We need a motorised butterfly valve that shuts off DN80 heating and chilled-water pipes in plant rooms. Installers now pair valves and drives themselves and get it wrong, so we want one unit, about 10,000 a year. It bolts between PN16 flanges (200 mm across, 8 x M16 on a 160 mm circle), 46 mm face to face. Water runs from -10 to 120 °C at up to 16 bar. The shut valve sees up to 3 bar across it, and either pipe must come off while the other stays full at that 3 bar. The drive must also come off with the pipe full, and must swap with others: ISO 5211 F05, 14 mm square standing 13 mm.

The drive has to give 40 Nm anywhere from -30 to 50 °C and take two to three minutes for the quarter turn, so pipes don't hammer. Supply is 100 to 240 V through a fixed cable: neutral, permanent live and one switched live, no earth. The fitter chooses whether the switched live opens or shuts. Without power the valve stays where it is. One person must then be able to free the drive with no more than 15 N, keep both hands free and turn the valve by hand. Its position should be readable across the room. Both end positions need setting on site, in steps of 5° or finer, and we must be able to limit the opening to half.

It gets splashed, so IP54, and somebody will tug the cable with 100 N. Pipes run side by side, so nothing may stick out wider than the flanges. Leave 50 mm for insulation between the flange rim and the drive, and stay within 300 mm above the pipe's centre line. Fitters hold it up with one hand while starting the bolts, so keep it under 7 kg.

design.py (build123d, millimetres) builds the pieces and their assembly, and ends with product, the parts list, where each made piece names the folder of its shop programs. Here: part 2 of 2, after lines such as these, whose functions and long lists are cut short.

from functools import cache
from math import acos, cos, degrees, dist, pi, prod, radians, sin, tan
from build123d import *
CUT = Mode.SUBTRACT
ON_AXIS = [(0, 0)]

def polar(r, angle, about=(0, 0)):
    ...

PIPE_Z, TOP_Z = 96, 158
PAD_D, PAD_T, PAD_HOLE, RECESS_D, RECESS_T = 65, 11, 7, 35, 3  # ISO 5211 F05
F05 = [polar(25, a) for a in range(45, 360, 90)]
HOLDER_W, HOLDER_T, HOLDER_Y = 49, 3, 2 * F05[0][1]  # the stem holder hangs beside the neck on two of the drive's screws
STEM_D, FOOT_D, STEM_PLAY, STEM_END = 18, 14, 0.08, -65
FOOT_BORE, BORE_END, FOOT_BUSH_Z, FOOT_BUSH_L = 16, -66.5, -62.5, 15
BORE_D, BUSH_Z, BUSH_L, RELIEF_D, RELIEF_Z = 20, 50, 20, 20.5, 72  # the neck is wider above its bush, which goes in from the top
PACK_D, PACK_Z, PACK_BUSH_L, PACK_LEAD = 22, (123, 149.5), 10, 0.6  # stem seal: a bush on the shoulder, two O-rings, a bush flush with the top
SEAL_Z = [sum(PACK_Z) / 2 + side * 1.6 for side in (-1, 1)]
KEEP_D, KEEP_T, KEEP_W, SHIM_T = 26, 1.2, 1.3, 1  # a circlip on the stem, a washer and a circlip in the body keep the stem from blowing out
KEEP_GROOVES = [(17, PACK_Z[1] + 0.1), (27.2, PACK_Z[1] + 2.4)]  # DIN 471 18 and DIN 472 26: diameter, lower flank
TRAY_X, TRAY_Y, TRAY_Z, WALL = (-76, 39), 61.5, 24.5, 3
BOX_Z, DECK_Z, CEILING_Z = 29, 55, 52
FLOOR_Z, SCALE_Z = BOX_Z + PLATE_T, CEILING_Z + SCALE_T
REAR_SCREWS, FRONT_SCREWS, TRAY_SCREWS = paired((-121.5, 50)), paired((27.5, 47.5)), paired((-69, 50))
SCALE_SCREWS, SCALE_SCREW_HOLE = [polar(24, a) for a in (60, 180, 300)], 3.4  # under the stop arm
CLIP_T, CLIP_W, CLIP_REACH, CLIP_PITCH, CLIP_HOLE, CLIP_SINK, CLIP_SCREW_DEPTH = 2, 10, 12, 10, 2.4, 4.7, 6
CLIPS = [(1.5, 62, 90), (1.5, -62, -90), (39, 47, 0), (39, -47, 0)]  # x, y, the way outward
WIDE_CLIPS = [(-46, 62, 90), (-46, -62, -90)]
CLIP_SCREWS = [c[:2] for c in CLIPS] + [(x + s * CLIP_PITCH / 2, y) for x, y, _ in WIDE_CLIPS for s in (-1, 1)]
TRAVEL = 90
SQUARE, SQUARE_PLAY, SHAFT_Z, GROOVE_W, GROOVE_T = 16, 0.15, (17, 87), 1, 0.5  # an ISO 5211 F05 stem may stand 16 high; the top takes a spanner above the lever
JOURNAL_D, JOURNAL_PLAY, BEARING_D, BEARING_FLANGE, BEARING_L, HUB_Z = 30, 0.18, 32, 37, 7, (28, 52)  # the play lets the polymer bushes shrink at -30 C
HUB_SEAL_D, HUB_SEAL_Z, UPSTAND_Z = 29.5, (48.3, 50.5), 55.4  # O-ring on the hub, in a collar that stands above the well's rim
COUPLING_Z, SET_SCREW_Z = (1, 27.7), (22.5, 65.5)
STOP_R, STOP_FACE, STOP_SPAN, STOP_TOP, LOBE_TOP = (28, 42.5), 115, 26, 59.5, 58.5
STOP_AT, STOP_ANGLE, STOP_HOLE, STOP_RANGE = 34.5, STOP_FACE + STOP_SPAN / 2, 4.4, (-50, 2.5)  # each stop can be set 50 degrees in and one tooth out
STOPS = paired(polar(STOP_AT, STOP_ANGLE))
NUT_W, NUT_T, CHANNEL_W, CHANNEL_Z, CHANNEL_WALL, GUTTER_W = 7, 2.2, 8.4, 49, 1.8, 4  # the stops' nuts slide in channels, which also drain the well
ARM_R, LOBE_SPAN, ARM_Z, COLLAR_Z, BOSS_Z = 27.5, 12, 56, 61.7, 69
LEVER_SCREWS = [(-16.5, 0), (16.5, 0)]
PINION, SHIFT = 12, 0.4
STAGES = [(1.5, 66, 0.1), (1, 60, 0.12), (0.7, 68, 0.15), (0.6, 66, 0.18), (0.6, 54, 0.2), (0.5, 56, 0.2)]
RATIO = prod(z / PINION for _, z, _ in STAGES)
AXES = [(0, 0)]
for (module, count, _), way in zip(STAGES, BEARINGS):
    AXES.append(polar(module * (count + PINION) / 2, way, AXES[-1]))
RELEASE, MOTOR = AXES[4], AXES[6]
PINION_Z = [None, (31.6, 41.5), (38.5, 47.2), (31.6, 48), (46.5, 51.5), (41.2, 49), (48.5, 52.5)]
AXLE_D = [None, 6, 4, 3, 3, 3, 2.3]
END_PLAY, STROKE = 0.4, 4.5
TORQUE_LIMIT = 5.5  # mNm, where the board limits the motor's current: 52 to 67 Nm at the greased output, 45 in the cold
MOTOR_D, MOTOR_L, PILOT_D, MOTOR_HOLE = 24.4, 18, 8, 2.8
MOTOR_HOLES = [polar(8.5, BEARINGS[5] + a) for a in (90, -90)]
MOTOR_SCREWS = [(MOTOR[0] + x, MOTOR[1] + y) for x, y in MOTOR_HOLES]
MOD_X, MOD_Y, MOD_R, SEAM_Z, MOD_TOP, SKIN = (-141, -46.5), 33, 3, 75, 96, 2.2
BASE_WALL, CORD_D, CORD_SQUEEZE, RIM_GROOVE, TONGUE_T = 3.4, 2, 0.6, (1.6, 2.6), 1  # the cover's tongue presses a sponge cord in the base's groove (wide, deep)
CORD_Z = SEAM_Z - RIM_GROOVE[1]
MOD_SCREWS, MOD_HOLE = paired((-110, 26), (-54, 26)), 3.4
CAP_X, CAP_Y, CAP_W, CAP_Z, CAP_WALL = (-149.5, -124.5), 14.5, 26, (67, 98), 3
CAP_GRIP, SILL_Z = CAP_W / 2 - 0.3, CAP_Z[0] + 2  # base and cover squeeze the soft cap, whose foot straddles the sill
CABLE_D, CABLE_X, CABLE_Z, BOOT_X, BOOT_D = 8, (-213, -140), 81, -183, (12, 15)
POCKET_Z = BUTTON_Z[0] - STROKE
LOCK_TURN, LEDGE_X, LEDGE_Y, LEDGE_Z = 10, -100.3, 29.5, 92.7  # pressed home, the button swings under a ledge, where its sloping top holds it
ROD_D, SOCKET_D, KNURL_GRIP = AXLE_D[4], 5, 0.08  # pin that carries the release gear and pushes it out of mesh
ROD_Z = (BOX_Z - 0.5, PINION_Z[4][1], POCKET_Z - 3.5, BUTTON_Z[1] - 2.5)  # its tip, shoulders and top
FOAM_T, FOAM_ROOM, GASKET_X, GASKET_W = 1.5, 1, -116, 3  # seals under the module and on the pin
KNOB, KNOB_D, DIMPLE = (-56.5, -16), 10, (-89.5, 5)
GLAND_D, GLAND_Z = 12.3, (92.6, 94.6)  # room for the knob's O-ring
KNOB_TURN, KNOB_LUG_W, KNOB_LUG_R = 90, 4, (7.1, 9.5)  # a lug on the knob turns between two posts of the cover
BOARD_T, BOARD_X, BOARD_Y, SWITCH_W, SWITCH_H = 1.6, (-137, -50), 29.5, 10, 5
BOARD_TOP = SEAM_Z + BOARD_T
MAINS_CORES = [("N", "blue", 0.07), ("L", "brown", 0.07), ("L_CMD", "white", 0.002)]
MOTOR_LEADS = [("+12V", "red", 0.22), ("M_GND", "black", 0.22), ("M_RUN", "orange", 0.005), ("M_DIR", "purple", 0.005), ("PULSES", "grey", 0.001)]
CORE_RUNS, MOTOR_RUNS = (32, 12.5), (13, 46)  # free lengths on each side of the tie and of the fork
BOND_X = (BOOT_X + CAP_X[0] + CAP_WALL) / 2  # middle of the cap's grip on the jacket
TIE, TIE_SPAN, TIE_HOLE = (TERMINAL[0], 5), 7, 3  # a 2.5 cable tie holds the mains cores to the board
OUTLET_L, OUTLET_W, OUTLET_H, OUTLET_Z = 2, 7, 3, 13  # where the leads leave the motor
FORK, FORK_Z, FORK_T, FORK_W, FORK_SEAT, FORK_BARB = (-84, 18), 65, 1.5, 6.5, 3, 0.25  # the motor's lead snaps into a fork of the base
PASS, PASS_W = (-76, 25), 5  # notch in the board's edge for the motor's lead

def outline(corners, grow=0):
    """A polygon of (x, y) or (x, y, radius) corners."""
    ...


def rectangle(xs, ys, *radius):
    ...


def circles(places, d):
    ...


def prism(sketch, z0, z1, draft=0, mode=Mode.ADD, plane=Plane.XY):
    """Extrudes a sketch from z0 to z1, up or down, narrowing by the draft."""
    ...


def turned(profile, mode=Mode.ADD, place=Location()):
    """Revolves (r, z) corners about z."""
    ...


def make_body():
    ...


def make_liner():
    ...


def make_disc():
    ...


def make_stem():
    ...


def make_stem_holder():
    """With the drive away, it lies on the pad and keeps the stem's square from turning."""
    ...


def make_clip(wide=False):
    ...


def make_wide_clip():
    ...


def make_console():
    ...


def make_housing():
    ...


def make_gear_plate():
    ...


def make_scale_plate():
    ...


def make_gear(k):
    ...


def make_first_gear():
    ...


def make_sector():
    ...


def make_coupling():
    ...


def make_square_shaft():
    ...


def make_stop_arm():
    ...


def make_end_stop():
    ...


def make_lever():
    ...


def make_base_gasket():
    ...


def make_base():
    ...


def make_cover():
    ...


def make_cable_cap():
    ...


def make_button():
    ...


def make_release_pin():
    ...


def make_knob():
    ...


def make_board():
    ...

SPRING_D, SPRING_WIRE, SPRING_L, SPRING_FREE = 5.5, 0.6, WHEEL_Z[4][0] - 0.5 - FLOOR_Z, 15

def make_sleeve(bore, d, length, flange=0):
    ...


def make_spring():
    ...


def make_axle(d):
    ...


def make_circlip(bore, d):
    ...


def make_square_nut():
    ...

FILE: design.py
def make_cord():
    x0, x1, y = MOD_X[0] + BASE_WALL / 2, MOD_X[1] - BASE_WALL / 2, MOD_Y - BASE_WALL / 2
    with BuildPart() as p:
        with BuildLine() as path:
            FilletPolyline((x0, CAP_Y + CAP_GRIP), (x0, y), (x1, y), (x1, -y), (x0, -y), (x0, CAP_Y - CAP_GRIP), radius=MOD_R - BASE_WALL / 2)
        with BuildSketch(Plane(path.line @ 0, z_dir=path.line % 0)):
            Circle(CORD_D / 2)
        sweep()
    return p.part


def make_screw(d, length, head_d, head_h, socket=0):
    with BuildPart() as p:
        turned([(0, -length), (d / 2, -length), (d / 2, 0), (head_d / 2, 0), (head_d / 2, head_h, head_h * (0.1 if socket else 0.6)), (0, head_h)])
        with BuildSketch(Plane.XY.offset(head_h)):
            if socket:
                RegularPolygon(socket / 2, 6, major_radius=False)
            else:
                Rectangle(d, d / 4)
                Rectangle(d / 4, d)
        extrude(amount=-0.55 * head_h, mode=CUT)
    return p.part


def make_sunk_screw(d, length, head_d):
    with BuildPart() as p:
        turned([(0, -length), (d / 2, -length), (d / 2, (d - head_d) / 2), (head_d / 2, 0), (0, 0)])
        prism(outline([polar(0.75, a) for a in range(0, 360, 60)]), -0.8, 0, mode=CUT)
    return p.part


def make_motor():
    with BuildPart() as p:
        turned([(1.2, -1.5), (PILOT_D / 2 - 0.02, -1.5), (PILOT_D / 2 - 0.02, 0), (MOTOR_D / 2, 0), (MOTOR_D / 2, MOTOR_L, 1), (0, MOTOR_L), (0, 10), (1.2, 10)])
        prism(rectangle((-MOTOR_D / 2 - OUTLET_L, 1 - MOTOR_D / 2), (-OUTLET_W / 2, OUTLET_W / 2)), OUTLET_Z - OUTLET_H / 2, OUTLET_Z + OUTLET_H / 2)
        prism(circles(MOTOR_HOLES, 2.5), 0, 4.5, mode=CUT)
    return p.part


def make_switch():
    with BuildPart() as p:
        prism(rectangle(*[(-SWITCH_W / 2, SWITCH_W / 2)] * 2, 1), 0, SWITCH_H)
        prism(circles(ON_AXIS, 6.1), 1, SWITCH_H, mode=CUT)
    return p.part


def make_switch_rotor():
    with BuildPart() as p:
        prism(circles(ON_AXIS, 6), 1, SWITCH_H)
        prism(rectangle((-1.7, 1.7), (-0.75, 0.75)), SWITCH_H - 3, SWITCH_H, mode=CUT)
    return p.part


if __name__ == "__main__":
    FACE_Z = PIPE_Z + TOP_Z

    def valve(z=0, at=(0, 0)):
        return Pos(*at, PIPE_Z + z)

    def up(z=0, at=(0, 0), turn=0):
        return Location((*at[:2], FACE_Z + z), turn)

    def down(z, at=(0, 0)):
        return up(z, at) * Rot(180, 0, 0)

    def point(z, at=(0, 0)):
        return [*at, FACE_Z + z]

    clip, wide_clip, end_stop = make_clip(), make_wide_clip(), make_end_stop()
    gland_bush, o_ring = make_sleeve(STEM_D, PACK_D, PACK_BUSH_L), Torus(10, 1.25)
    m2, m4, m6, tapping = make_sunk_screw(2, 6, 4.5), make_screw(4, 10, 8, 3.1), make_screw(6, 25, 10, 6, 5), make_screw(2.9, 35, 5.5, 2.4)
    long_m4, motor_screw, lever_screw = make_screw(4, 16, 8, 3.1), make_screw(2.5, 6, 5, 2.1), make_screw(3, 10, 5.5, 3, 2.5)
    washer, small_washer, small_axle = make_sleeve(6.4, 12, 1.6), make_sleeve(3.2, 7, 0.5), make_axle(AXLE_D[3])
    square_nut, scale_screw = make_square_nut(), make_screw(3, 8, 5.7, 1.65, 2)
    (stem_root, stem_flank), (body_root, body_flank) = KEEP_GROOVES
    set_screw = Part(Solid.make_cylinder(2.5, 6, Plane.XY.offset(-6)).wrapped)

    assembly = Compound(children=[
        valve() * make_body(),  # Body-1
        valve() * make_liner(),  # Liner-1
        valve() * make_disc(),  # Disc-1
        valve() * make_stem(),  # Stem-1
        valve(BUSH_Z) * make_sleeve(STEM_D, BORE_D, BUSH_L),  # Neck bush-1
        *[valve(z) * gland_bush for z in (PACK_Z[0], PACK_Z[1] - PACK_BUSH_L)],  # Gland bush
        valve(FOOT_BUSH_Z) * make_sleeve(FOOT_D, FOOT_BORE, FOOT_BUSH_L),  # Foot bush-1
        *[valve(z) * o_ring for z in SEAL_Z],  # Stem O-ring
        valve(stem_flank) * make_circlip(stem_root, 21.8),  # Stem circlip-1
        valve(stem_flank + KEEP_T) * make_sleeve(19, KEEP_D - 0.1, SHIM_T),  # Stem washer-1
        valve(body_flank) * make_circlip(21.6, body_root),  # Body circlip-1
        up(-PAD_T - HOLDER_T, (0, HOLDER_Y)) * make_stem_holder(),  # Stem holder-1
        *[down(-PAD_T - HOLDER_T * (at[1] > 0), at) * washer for at in F05],  # Flange washer
        *[down(-PAD_T - HOLDER_T * (at[1] > 0) - 1.6, at) * m6 for at in F05],  # Flange screw
        up() * make_console(),  # Console-1
        *[up(DECK_Z, c, c[2]) * clip for c in CLIPS],  # Clip
        *[up(DECK_Z, c, c[2]) * wide_clip for c in WIDE_CLIPS],  # Wide clip
        *[up(DECK_Z + CLIP_T - 0.1, at) * m2 for at in CLIP_SCREWS],  # Clip screw
        *[down(TRAY_Z, at) * long_m4 for at in TRAY_SCREWS],  # Console screw
        up() * make_housing(),  # Gearbox housing-1
        up(BOX_Z) * make_gear_plate(),  # Gear plate-1
        *[down(BOX_Z, at) * m4 for at in REAR_SCREWS + FRONT_SCREWS],  # Plate screw
        up(CEILING_Z) * make_scale_plate(),  # Scale plate-1
        *[up(SCALE_Z, turn=side * STOP_ANGLE) * end_stop for side in (1, -1)],  # End stop
        *[up(STOP_TOP, at) * m4 for at in STOPS],  # Stop screw
        *[up(CEILING_Z - NUT_T, at, side * STOP_ANGLE) * square_nut for at, side in zip(STOPS, (1, -1))],  # Stop nut
        *[up(SCALE_Z, at) * scale_screw for at in SCALE_SCREWS],  # Scale screw
        down(FLOOR_Z + 1) * make_sleeve(JOURNAL_D, BEARING_D, 4, BEARING_FLANGE),  # Lower bush-1
        up(HUB_SEAL_Z[0] - BEARING_L) * make_sleeve(JOURNAL_D, BEARING_D, BEARING_L, BEARING_FLANGE),  # Upper bush-1
        up(sum(HUB_SEAL_Z) / 2) * Torus(15.25, 0.75),  # Hub O-ring-1
        up(FLOOR_Z) * make_sector(),  # Output sector-1
        up(SHAFT_Z[0], turn=45) * make_square_shaft(),  # Square shaft-1
        up() * make_coupling(),  # Coupling-1
        up() * make_stop_arm(),  # Stop arm-1
        *[up(z, polar(SQUARE / 2 + 6, 45), 45) * Rot(0, 90, 0) * set_screw for z in SET_SCREW_Z],  # Set screw
        up() * make_lever(),  # Lever-1
        *[up(BOSS_Z + 3, at) * lever_screw for at in LEVER_SCREWS],  # Lever screw
        up(FLOOR_Z, AXES[1]) * make_gear(1),  # Fifth gear-1
        up(FLOOR_Z, AXES[2]) * make_gear(2),  # Fourth gear-1
        up(FLOOR_Z, AXES[3]) * make_gear(3),  # Third gear-1
        up(FLOOR_Z, AXES[4]) * make_gear(4),  # Release gear-1
        up(FLOOR_Z, AXES[5]) * make_first_gear(),  # First gear-1
        up(FLOOR_Z, MOTOR) * make_gear(6),  # Motor pinion-1
        up(BOX_Z, AXES[1]) * make_axle(AXLE_D[1]),  # Large axle-1
        up(BOX_Z, AXES[2]) * make_axle(AXLE_D[2]),  # Middle axle-1
        *[up(BOX_Z, AXES[k]) * small_axle for k in (3, 5)],  # Small axle
        up(FLOOR_Z, RELEASE) * make_spring(),  # Spring-1
        *[up(z, RELEASE) * small_washer for z in (FLOOR_Z + SPRING_L, ROD_Z[2])],  # Pin washer
        up(ROD_Z[2] + 0.5, RELEASE) * make_sleeve(ROD_D, 7, FOAM_T),  # Pin seal-1
        up(DECK_Z, MOTOR) * make_motor(),  # Motor-1
        up(PINION_Z[6][0], MOTOR) * make_sleeve(0, AXLE_D[6], 16.4),  # Motor shaft-1
        *[down(CEILING_Z, at) * motor_screw for at in MOTOR_SCREWS],  # Motor screw
        up(DECK_Z) * make_base_gasket(),  # Base gasket-1
        up() * make_base(),  # Module base-1
        up(CORD_Z + CORD_D / 2) * make_cord(),  # Rim seal-1
        up(SEAM_Z) * make_board(),  # Board-1
        up(BOARD_TOP, KNOB) * make_switch(),  # Direction switch-1
        up(BOARD_TOP, KNOB) * make_switch_rotor(),  # Switch rotor-1
        up(0, KNOB) * make_knob(),  # Direction knob-1
        up(sum(GLAND_Z) / 2, KNOB) * Torus(5.5, 0.75),  # Knob O-ring-1
        up(0, RELEASE) * make_release_pin(),  # Release pin-1
        up() * make_button(),  # Button-1
        up() * make_cable_cap(),  # Cable cap-1
        up() * make_cover(),  # Module cover-1
        *[down(CEILING_Z, at) * tapping for at in MOD_SCREWS],  # Cover screw
    ])

    def made(name, material, finish):
        return {name: {"folder": name.lower().replace(" ", "_"), "material": material, "finish": finish}}

    def copies(name, count):
        return [f"{name}-{k + 1}" for k in range(count)]

    def put(*names, way=(0, 0, 1), travel=40, **more):
        return {"put": list(names), "from": list(way), "travel": travel, **more}

    BELOW, GREY, BLACK, STEEL = (0, 0, -1), "#c9c9c9 paint", "#262626 plastic", "zinc steel"
    A2 = {"material": "stainless steel 304", "finish": "stainless steel"}  # on chilled water the valve sweats
    MOTOR_UNIT = "brushless DC motor 24 x 18 with built-in driver, 12 V 2.6 W, 7 mNm at 1800 rpm"
    SPRING_STEEL = {"material": "stainless spring steel 301", "finish": "stainless steel", "flexible": True}
    HARD = {"material": "bearing steel 100Cr6", "finish": "steel"}
    SWITCH_UNIT = "rotary switch 10 x 10, two positions with detent, 12 V 0.1 A"
    SHAFTS = ["valve", "fifth gear", "fourth gear", "third gear", "release gear", "first gear", "motor"]
    GEARS = ["Output sector-1", "Fifth gear-1", "Fourth gear-1", "Third gear-1", "Release gear-1", "First gear-1", "Motor pinion-1"]
    ENDS, UNDO, LIFT = ((1, "open"), (2, "shut")), 450, 0.875

    def stop_joints(k, end):
        """With its screw undone, a stop lifts out of the teeth and slides along its slot. The valve opens first, to free the shut stop."""
        screw = {"on": f"{end} nut", "at": point(SCALE_Z, STOPS[k - 1]), "axis": [0, 0, 1]}
        return [{"name": f"{end} limit", "type": "hinge", "on": "frame", "moves": f"{end} nut", "at": point(SCALE_Z), "axis": [0, 0, 3 - 2 * k], "range": list(STOP_RANGE),
                 "after": {**({"motor": TRAVEL * RATIO} if end == "shut" else {}), f"{end} screw": UNDO, f"{end} lift": LIFT}, "holds_by": [f"End stop-{k}", "Scale plate-1"]},
                {"name": f"{end} screw", "type": "screw", "moves": f"{end} screw", **screw, "pitch": 0.7, "range": [0, 1440], "comes_out": True},
                {"name": f"{end} lift", "type": "slide", "moves": f"{end} stop", **screw, "range": [0, LIFT], "after": {f"{end} screw": UNDO}}]

    product = {
        "name": "Actuated lug butterfly valve DN80 PN16",
        "yearly": 10000,
        "pieces": {
            **made("Body", "ductile iron", "#1c1c1c paint"),
            **made("Liner", "rubber EPDM", "black rubber"),
            **made("Disc", "stainless steel 304", "stainless steel"),
            **made("Stem", "stainless steel 420", "stainless steel"),
            **made("Stem holder", "stainless steel 304", "stainless steel"),
            **made("Console", "aluminium A380", GREY),
            **made("Gearbox housing", "aluminium A380", GREY),
            **made("Clip", "steel DC01", GREY),
            **made("Wide clip", "steel DC01", GREY),
            **made("Gear plate", "galvanised steel DX51D", STEEL),
            **made("Scale plate", "structural steel S355", STEEL),
            **made("End stop", "sintered steel", STEEL),
            **made("Stop arm", "sintered steel", STEEL),
            **made("Coupling", "sintered steel", STEEL),
            **made("Square shaft", "steel C45", STEEL),
            **made("Output sector", "sintered steel", "steel"),
            **made("Fifth gear", "sintered steel", "steel"),
            **made("Fourth gear", "sintered steel", "steel"),
            **made("Third gear", "sintered steel", "steel"),
            **made("Release gear", "alloy steel 42CrMo4", "steel"),
            **made("First gear", "acetal (POM)", "white plastic"),
            **made("Motor pinion", "brass C360", "brass"),
            **made("Lever", "PA6-GF30", "#1b1c20 plastic"),
            **made("Module base", "PC-ABS V0", "#9a9a9a plastic"),
            **made("Module cover", "PC-ABS V0", "#ff7222 plastic"),
            **made("Base gasket", "foam", "black rubber"),  # closed-cell EPDM
            **made("Button", "PC-ABS V0", BLACK),
            **made("Release pin", "stainless steel 420", "stainless steel"),
            **made("Direction knob", "PC-ABS V0", BLACK),
            **made("Cable cap", "TPU", BLACK),
            **made("Spring", "stainless steel 304", "stainless steel"),
            **made("Board", "FR4", "green"),  # it limits the motor's current, and its controller switches off on stall; the firmware is left out
            "Gland bush": {"bought": "glass-filled PTFE plain bush 18 x 22 x 10", "material": "PTFE", "finish": "white plastic"},
            "Neck bush": {"bought": "steel-backed PTFE plain bush 18 x 20 x 20", "material": "PTFE", "finish": "white plastic"},
            "Foot bush": {"bought": "steel-backed PTFE plain bush 14 x 16 x 15", "material": "PTFE", "finish": "white plastic"},
            "Lower bush": {"bought": "flanged polymer plain bush 30 x 32 x 4", "material": "acetal (POM)", "finish": "dark grey plastic"},
            "Upper bush": {"bought": "flanged polymer plain bush 30 x 32 x 7", "material": "acetal (POM)", "finish": "dark grey plastic"},
            "Stem O-ring": {"bought": "ORING 17.5x2.5", "material": "rubber EPDM"},
            "Hub O-ring": {"bought": "ORING 29x1.5", "material": "rubber NBR"},
            "Stem circlip": {"bought": "circlip DIN 471 18 x 1.2", **SPRING_STEEL},
            "Stem washer": {"bought": "shim washer DIN 988 19 x 26 x 1", **A2},
            "Body circlip": {"bought": "circlip DIN 472 26 x 1.2", **SPRING_STEEL},
            "Flange washer": {"bought": "ISO7089 M6", **A2},
            "Flange screw": {"bought": "ISO4762 M6x25", **A2},
            "Clip screw": {"bought": "ISO10642 M2x6", "finish": STEEL},
            "Console screw": {"bought": "ISO7045 M4x16", **A2},
            "Plate screw": {"bought": "ISO7045 M4x10", **A2},
            "Stop screw": {"bought": "ISO7045 M4x10", **A2},
            "Stop nut": {"bought": "square nut DIN 562 M4", **A2, "threads": [{"male": False, "d": 4, "pitch": 0.7, "from": [0, 0, 0], "to": [0, 0, NUT_T]}]},
            "Scale screw": {"bought": "ISO7380 M3x8", **A2},
            "Set screw": {"bought": "ISO4026 M5x6", **A2},  # set, scale, lever and motor screws come with a locking patch
            "Lever screw": {"bought": "ISO4762 M3x10", **A2, "finish": "blackened steel"},
            "Motor screw": {"bought": "ISO7045 M2.5x6"},
            "Cover screw": {"bought": "TAPPING 2.9x35"},
            "Large axle": {"bought": "hardened dowel pin ISO 8734 6 x 26", **HARD},
            "Middle axle": {"bought": "hardened dowel pin ISO 8734 4 x 26", **HARD},
            "Small axle": {"bought": "hardened dowel pin ISO 8734 3 x 26", **HARD},
            "Rim seal": {"bought": "closed-cell EPDM sponge cord 2 mm, 280 long", "material": "foam", "finish": "black rubber"},
            "Pin washer": {"bought": "ISO7089 M3"},
            "Pin seal": {"bought": "closed-cell EPDM foam washer 3 x 7 x 1.5", "material": "foam", "finish": "black rubber"},
            "Knob O-ring": {"bought": "ORING 9.5x1.5", "material": "rubber EPDM"},
            "Motor": {"bought": MOTOR_UNIT, "finish": STEEL, "grams": 30,
                      "threads": [{"male": False, "d": 2.5, "pitch": 0.45, "from": [*at, 0], "to": [*at, 4.5]} for at in MOTOR_HOLES]},
            "Motor shaft": {"bought": MOTOR_UNIT, "finish": "steel"},
            "Direction switch": {"bought": SWITCH_UNIT, "finish": BLACK, "grams": 1},
            "Switch rotor": {"bought": SWITCH_UNIT, "finish": "white plastic", "grams": 0.2},
        },
        "bodies": {
            "frame": ["Body-1"],
            "valve": ["Output sector-1", "Square shaft-1", "Coupling-1", "Stop arm-1", "Lever-1", "Stem-1", "Stem circlip-1", "Disc-1",
                      *copies("Set screw", 2), *copies("Lever screw", 2)],
            **{shaft: [gear] for shaft, gear in zip(SHAFTS[1:6], GEARS[1:6]) if shaft != "release gear"},
            "motor": ["Motor shaft-1", "Motor pinion-1"],
            "release gear": ["Release gear-1", "Pin washer-1"],
            "pin seal": ["Pin washer-2", "Pin seal-1"],
            "button": ["Button-1", "Release pin-1"],
            "knob": ["Direction knob-1", "Switch rotor-1"],
            **{f"{end} {body}": [f"{piece}-{k}"] for k, end in ENDS for body, piece in (("nut", "Stop nut"), ("screw", "Stop screw"), ("stop", "End stop"))},
        },
        "joins": [
            # bought bushes are drawn at their fitted size, without their oversize
            *([c, "Body-1", "press"] for c in ("Foot bush-1", "Neck bush-1", *copies("Gland bush", 2))),
            *([c, "Gearbox housing-1", "press"] for c in ("Upper bush-1", "Large axle-1", "Middle axle-1", *copies("Small axle", 2))),
            ["Lower bush-1", "Gear plate-1", "press"],
            ["Gear plate-1", "Gearbox housing-1", "glue"],  # a bead of silicone sealant round the screwed plate's edge
            ["Motor pinion-1", "Motor shaft-1", "press"],
            ["Button-1", "Release pin-1", "press"],  # on a knurl that is drawn plain
            ["Direction switch-1", "Board-1", "solder"],
        ],
        "joints": [
            {"name": "button", "type": "slide", "on": "frame", "moves": "pin seal", "at": point(POCKET_Z, RELEASE), "axis": [0, 0, -1], "range": [0, STROKE]},
            {"name": "lock", "type": "hinge", "on": "pin seal", "moves": "button", "at": point(POCKET_Z, RELEASE), "axis": [0, 0, 1], "range": [0, LOCK_TURN],
             "after": {"button": STROKE}, "holds_by": ["Button-1", "Module cover-1"]},
            *({"name": shaft, "type": "hinge", "on": "pin seal" if k == 4 else "frame", "moves": shaft, "at": point(45, AXES[k]), "axis": [0, 0, 1],
               **{0: {"range": [0, TRAVEL]}, 6: {"range": [0, TRAVEL * RATIO]}}.get(k, {})} for k, shaft in enumerate(SHAFTS)),
            {"name": "direction", "type": "hinge", "on": "frame", "moves": "knob", "at": point(BOARD_TOP, KNOB), "axis": [0, 0, 1], "range": [0, KNOB_TURN],
             "holds_by": ["Direction switch-1", "Switch rotor-1"]},
            *(joint for end in ENDS for joint in stop_joints(*end)),
        ],
        "couples": [{"follows": SHAFTS[k], "drive": SHAFTS[k + 1], "ratio": -PINION / STAGES[k][1], "between": GEARS[k:k + 2]} for k in reversed(range(6))],
        "stops": [
            {"joint": "valve", "at": 0, "between": ["Stop arm-1", "End stop-2"]},
            {"joint": "valve", "at": TRAVEL, "between": ["Stop arm-1", "End stop-1"]},
            {"joint": "button", "at": 0, "between": ["Pin seal-1", "Module cover-1"]},
            {"joint": "button", "at": STROKE, "between": ["Button-1", "Module cover-1"]},
            *({"joint": "direction", "at": at, "between": ["Direction knob-1", "Module cover-1"]} for at in (0, KNOB_TURN)),
        ],
        "springs": [{"copy": "Spring-1", "from": ["frame", point(FLOOR_Z, RELEASE)], "to": ["release gear", point(FLOOR_Z + SPRING_L, RELEASE)]}],
        "harnesses": [
            # Class II, so no earth. The cap is moulded onto the jacket and takes the pull; the tie keeps a loose core from low voltage and metal.
            {"name": "Mains cable", "after": "Cable cap-1",
             "ends": {"supply": {"by": "open", "at": point(CABLE_Z, (CABLE_X[0], CAP_Y)), "out": [1, 0, 0]},  # 1 m long and drawn cut short
                      "strip": {"by": "strip", "at": point(CABLE_Z, (CABLE_X[1], CAP_Y)), "along": [1, 0, 0]},
                      "terminal": {"board": "Board-1", "ref": "J1", "out": [0, 1, 0]}},
             "holds": {"cap": {"by": "Cable cap-1", "at": point(CABLE_Z, (BOND_X, CAP_Y)), "along": [1, 0, 0]},
                       "tie": {"tie": "Board-1", "at": point(BOARD_TOP + 2.8, TIE), "along": [0, -1, 0]}},
             "runs": [["supply", BOND_X - CABLE_X[0], "cap", CABLE_X[1] - BOND_X, "strip"],
                      {"via": ["strip", CORE_RUNS[0], "tie"], "cover": "sleeve"}, ["tie", CORE_RUNS[1], "terminal"]],
             "cables": [{"kind": "3x0.75 PVC mains cable 300 V, 1 m", "d": CABLE_D, "from": "supply", "to": "strip",
                         "cores": [[net, str(k), str(k), colour, amps] for k, (net, colour, amps) in enumerate(MAINS_CORES, 1)]}],
             "wires": [[net, f"strip.{k}", f"terminal.{k}", f"0.75 mm2 {colour}", amps] for k, (net, colour, amps) in enumerate(MAINS_CORES, 1)]},
            # The motor comes with its leads sleeved and crimped. They stand in the fork while the board goes in, and are then plugged from above.
            {"name": "Motor lead", "after": "Motor screw-1",
             "ends": {"motor": {"on": "Motor-1", "by": "lead", "at": point(DECK_Z + OUTLET_Z, polar(MOTOR_D / 2 + OUTLET_L, 180, MOTOR)),
                                "out": [-1, 0, 0], "row": [0, 1, 0], "pitch": 1.1},
                      "plug": {"board": "Board-1", "ref": "J2", "after": "@board"}},
             "holds": {"fork": {"by": "Module base-1", "at": point(FORK_Z, FORK), "along": [0, 1, 0]}},
             "runs": [{"via": ["motor", MOTOR_RUNS[0], "fork", MOTOR_RUNS[1], point(SEAM_Z, PASS), point(BOARD_TOP + 9, PASS), "plug"], "cover": "sleeve"}],
             "wires": [[net, f"motor.{k}", f"plug.{k}", f"AWG26 {colour}", amps] for k, (net, colour, amps) in enumerate(MOTOR_LEADS, 1)]},
        ],
        "order": [
            {"put": ["Body-1"]},
            put("Foot bush-1", travel=230),
            put("Neck bush-1", travel=120),
            *(put(c) for c in ("Gland bush-1", *copies("Stem O-ring", 2), "Gland bush-2")),
            put("Liner-1", way=(-1, 0, 0), travel=60),  # it is folded to go in
            put("Disc-1", way=(-1, 0, 0)),
            {"group": "stem", "steps": [{"put": ["Stem-1"]}, put("Stem circlip-1")]},
            put("@stem", travel=230),
            put("Stem washer-1"),
            put("Body circlip-1"),
            {"group": "actuator", "steps": [
                {"put": ["Gearbox housing-1"]},
                put("Hub O-ring-1", way=BELOW),
                put("Upper bush-1", way=BELOW),
                put("Large axle-1", "Middle axle-1", *copies("Small axle", 2)),
                put("Base gasket-1"),
                put("Module base-1"),
                {"group": "motor", "steps": [{"put": ["Motor-1", "Motor shaft-1"]}, put("Motor pinion-1", way=BELOW, travel=10)]},
                put("@motor"),
                put(*copies("Motor screw", 2), way=BELOW),
                {"group": "board", "steps": [{"put": ["Board-1"]}, put("Direction switch-1", "Switch rotor-1", travel=10)]},
                put("@board"),  # with the open cable tie looped through it
                put("Cable cap-1"),  # it comes on its cable; the ferrules are screwed into the terminal block, then the tie is drawn tight
                put("Rim seal-1"),
                put("Release pin-1", "Direction knob-1", travel=60),
                put("Pin washer-2", "Knob O-ring-1"),
                put("Pin seal-1"),
                put("Module cover-1"),
                put(*copies("Cover screw", 4), way=BELOW, travel=65),
                put("Button-1"),  # the closed module is run and tested for insulation before any gear goes in
                *(put(GEARS[k], way=BELOW) for k in (5, 3, 4, 1, 2, 0)),
                put("Pin washer-1", way=BELOW),
                put("Spring-1", way=BELOW),
                {"group": "plate", "steps": [{"put": ["Gear plate-1"]}, put("Lower bush-1")]},
                put("@plate", way=BELOW),
                put(*copies("Plate screw", 4), way=BELOW),
                put(*copies("Stop nut", 2)),
                put("Scale plate-1"),
                put(*copies("Scale screw", 3)),
                put(*copies("End stop", 2)),
                put(*copies("Stop screw", 2)),
                {"group": "output", "steps": [{"put": ["Square shaft-1"]}, put("Stop arm-1"), put("Set screw-2", way=(1, 1, 0))]},
                put("@output", travel=90),
                put("Coupling-1", way=BELOW),
                put("Set screw-1", way=(1, 1, 0), travel=20),
                put("Console-1", way=BELOW, travel=60),
                put(*copies("Console screw", 2), way=BELOW),
                put(*copies("Clip", 4), *copies("Wide clip", 2), travel=50),
                put(*copies("Clip screw", 8), travel=55),
                put("Lever-1"),
                put(*copies("Lever screw", 2)),
            ]},
            put("@actuator"),
            {"put": ["Stem holder-1"], "path": [[0, 0, -3], [0, 60, 0]]},
            *({"put": [f"{name}-{k + 1}"], "path": [[0, 0, -drop], [4 * x, 4 * y, 0]]}
              for name, drop in (("Flange washer", 3), ("Flange screw", 28)) for k, (x, y) in enumerate(F05)),
        ],
        "show": [{"move": {"motor": TRAVEL * RATIO}, "seconds": 2.5, "steady": True}, {"move": {"motor": 0}, "seconds": 2.5, "steady": True},
                 {"move": {"button": STROKE}, "seconds": 0.5}, {"move": {"button": 0}, "seconds": 0.5}],
        "fills": [{"in": "Gearbox housing-1", "of": "grease", "litres": 0.01}],  # synthetic, for -40 C: on all teeth, axles and the hub's seal, for life
        "stands": False,
        "mounted": ["Body-1"],
        "spec": {
            "volts": 230, "watts": 3, "ip": 54, "grams": 6200, "celsius": [-30, 50],
            "mates": [["Body-1", "wafer valve 80"], ["Body-1", "F05 valve top"], ["Console-1", "F05 actuator"]],
            "work": [{"drive": "motor", "by": "motor", "out": "valve", "travel": TRAVEL, "newtons": 40000, "rated": TORQUE_LIMIT}],
            "loads": [{"in": "Body-1", "bar": 16}, {"joint": "valve", "newton_metres": 40}],
            "flows": [{"of": "water", "bar": 16, "in": [-20, 20, PIPE_Z], "out": [20, 20, PIPE_Z], "open": {"motor": TRAVEL * RATIO}, "shut": {"motor": 0}, "bore": 25}],
        },
    }
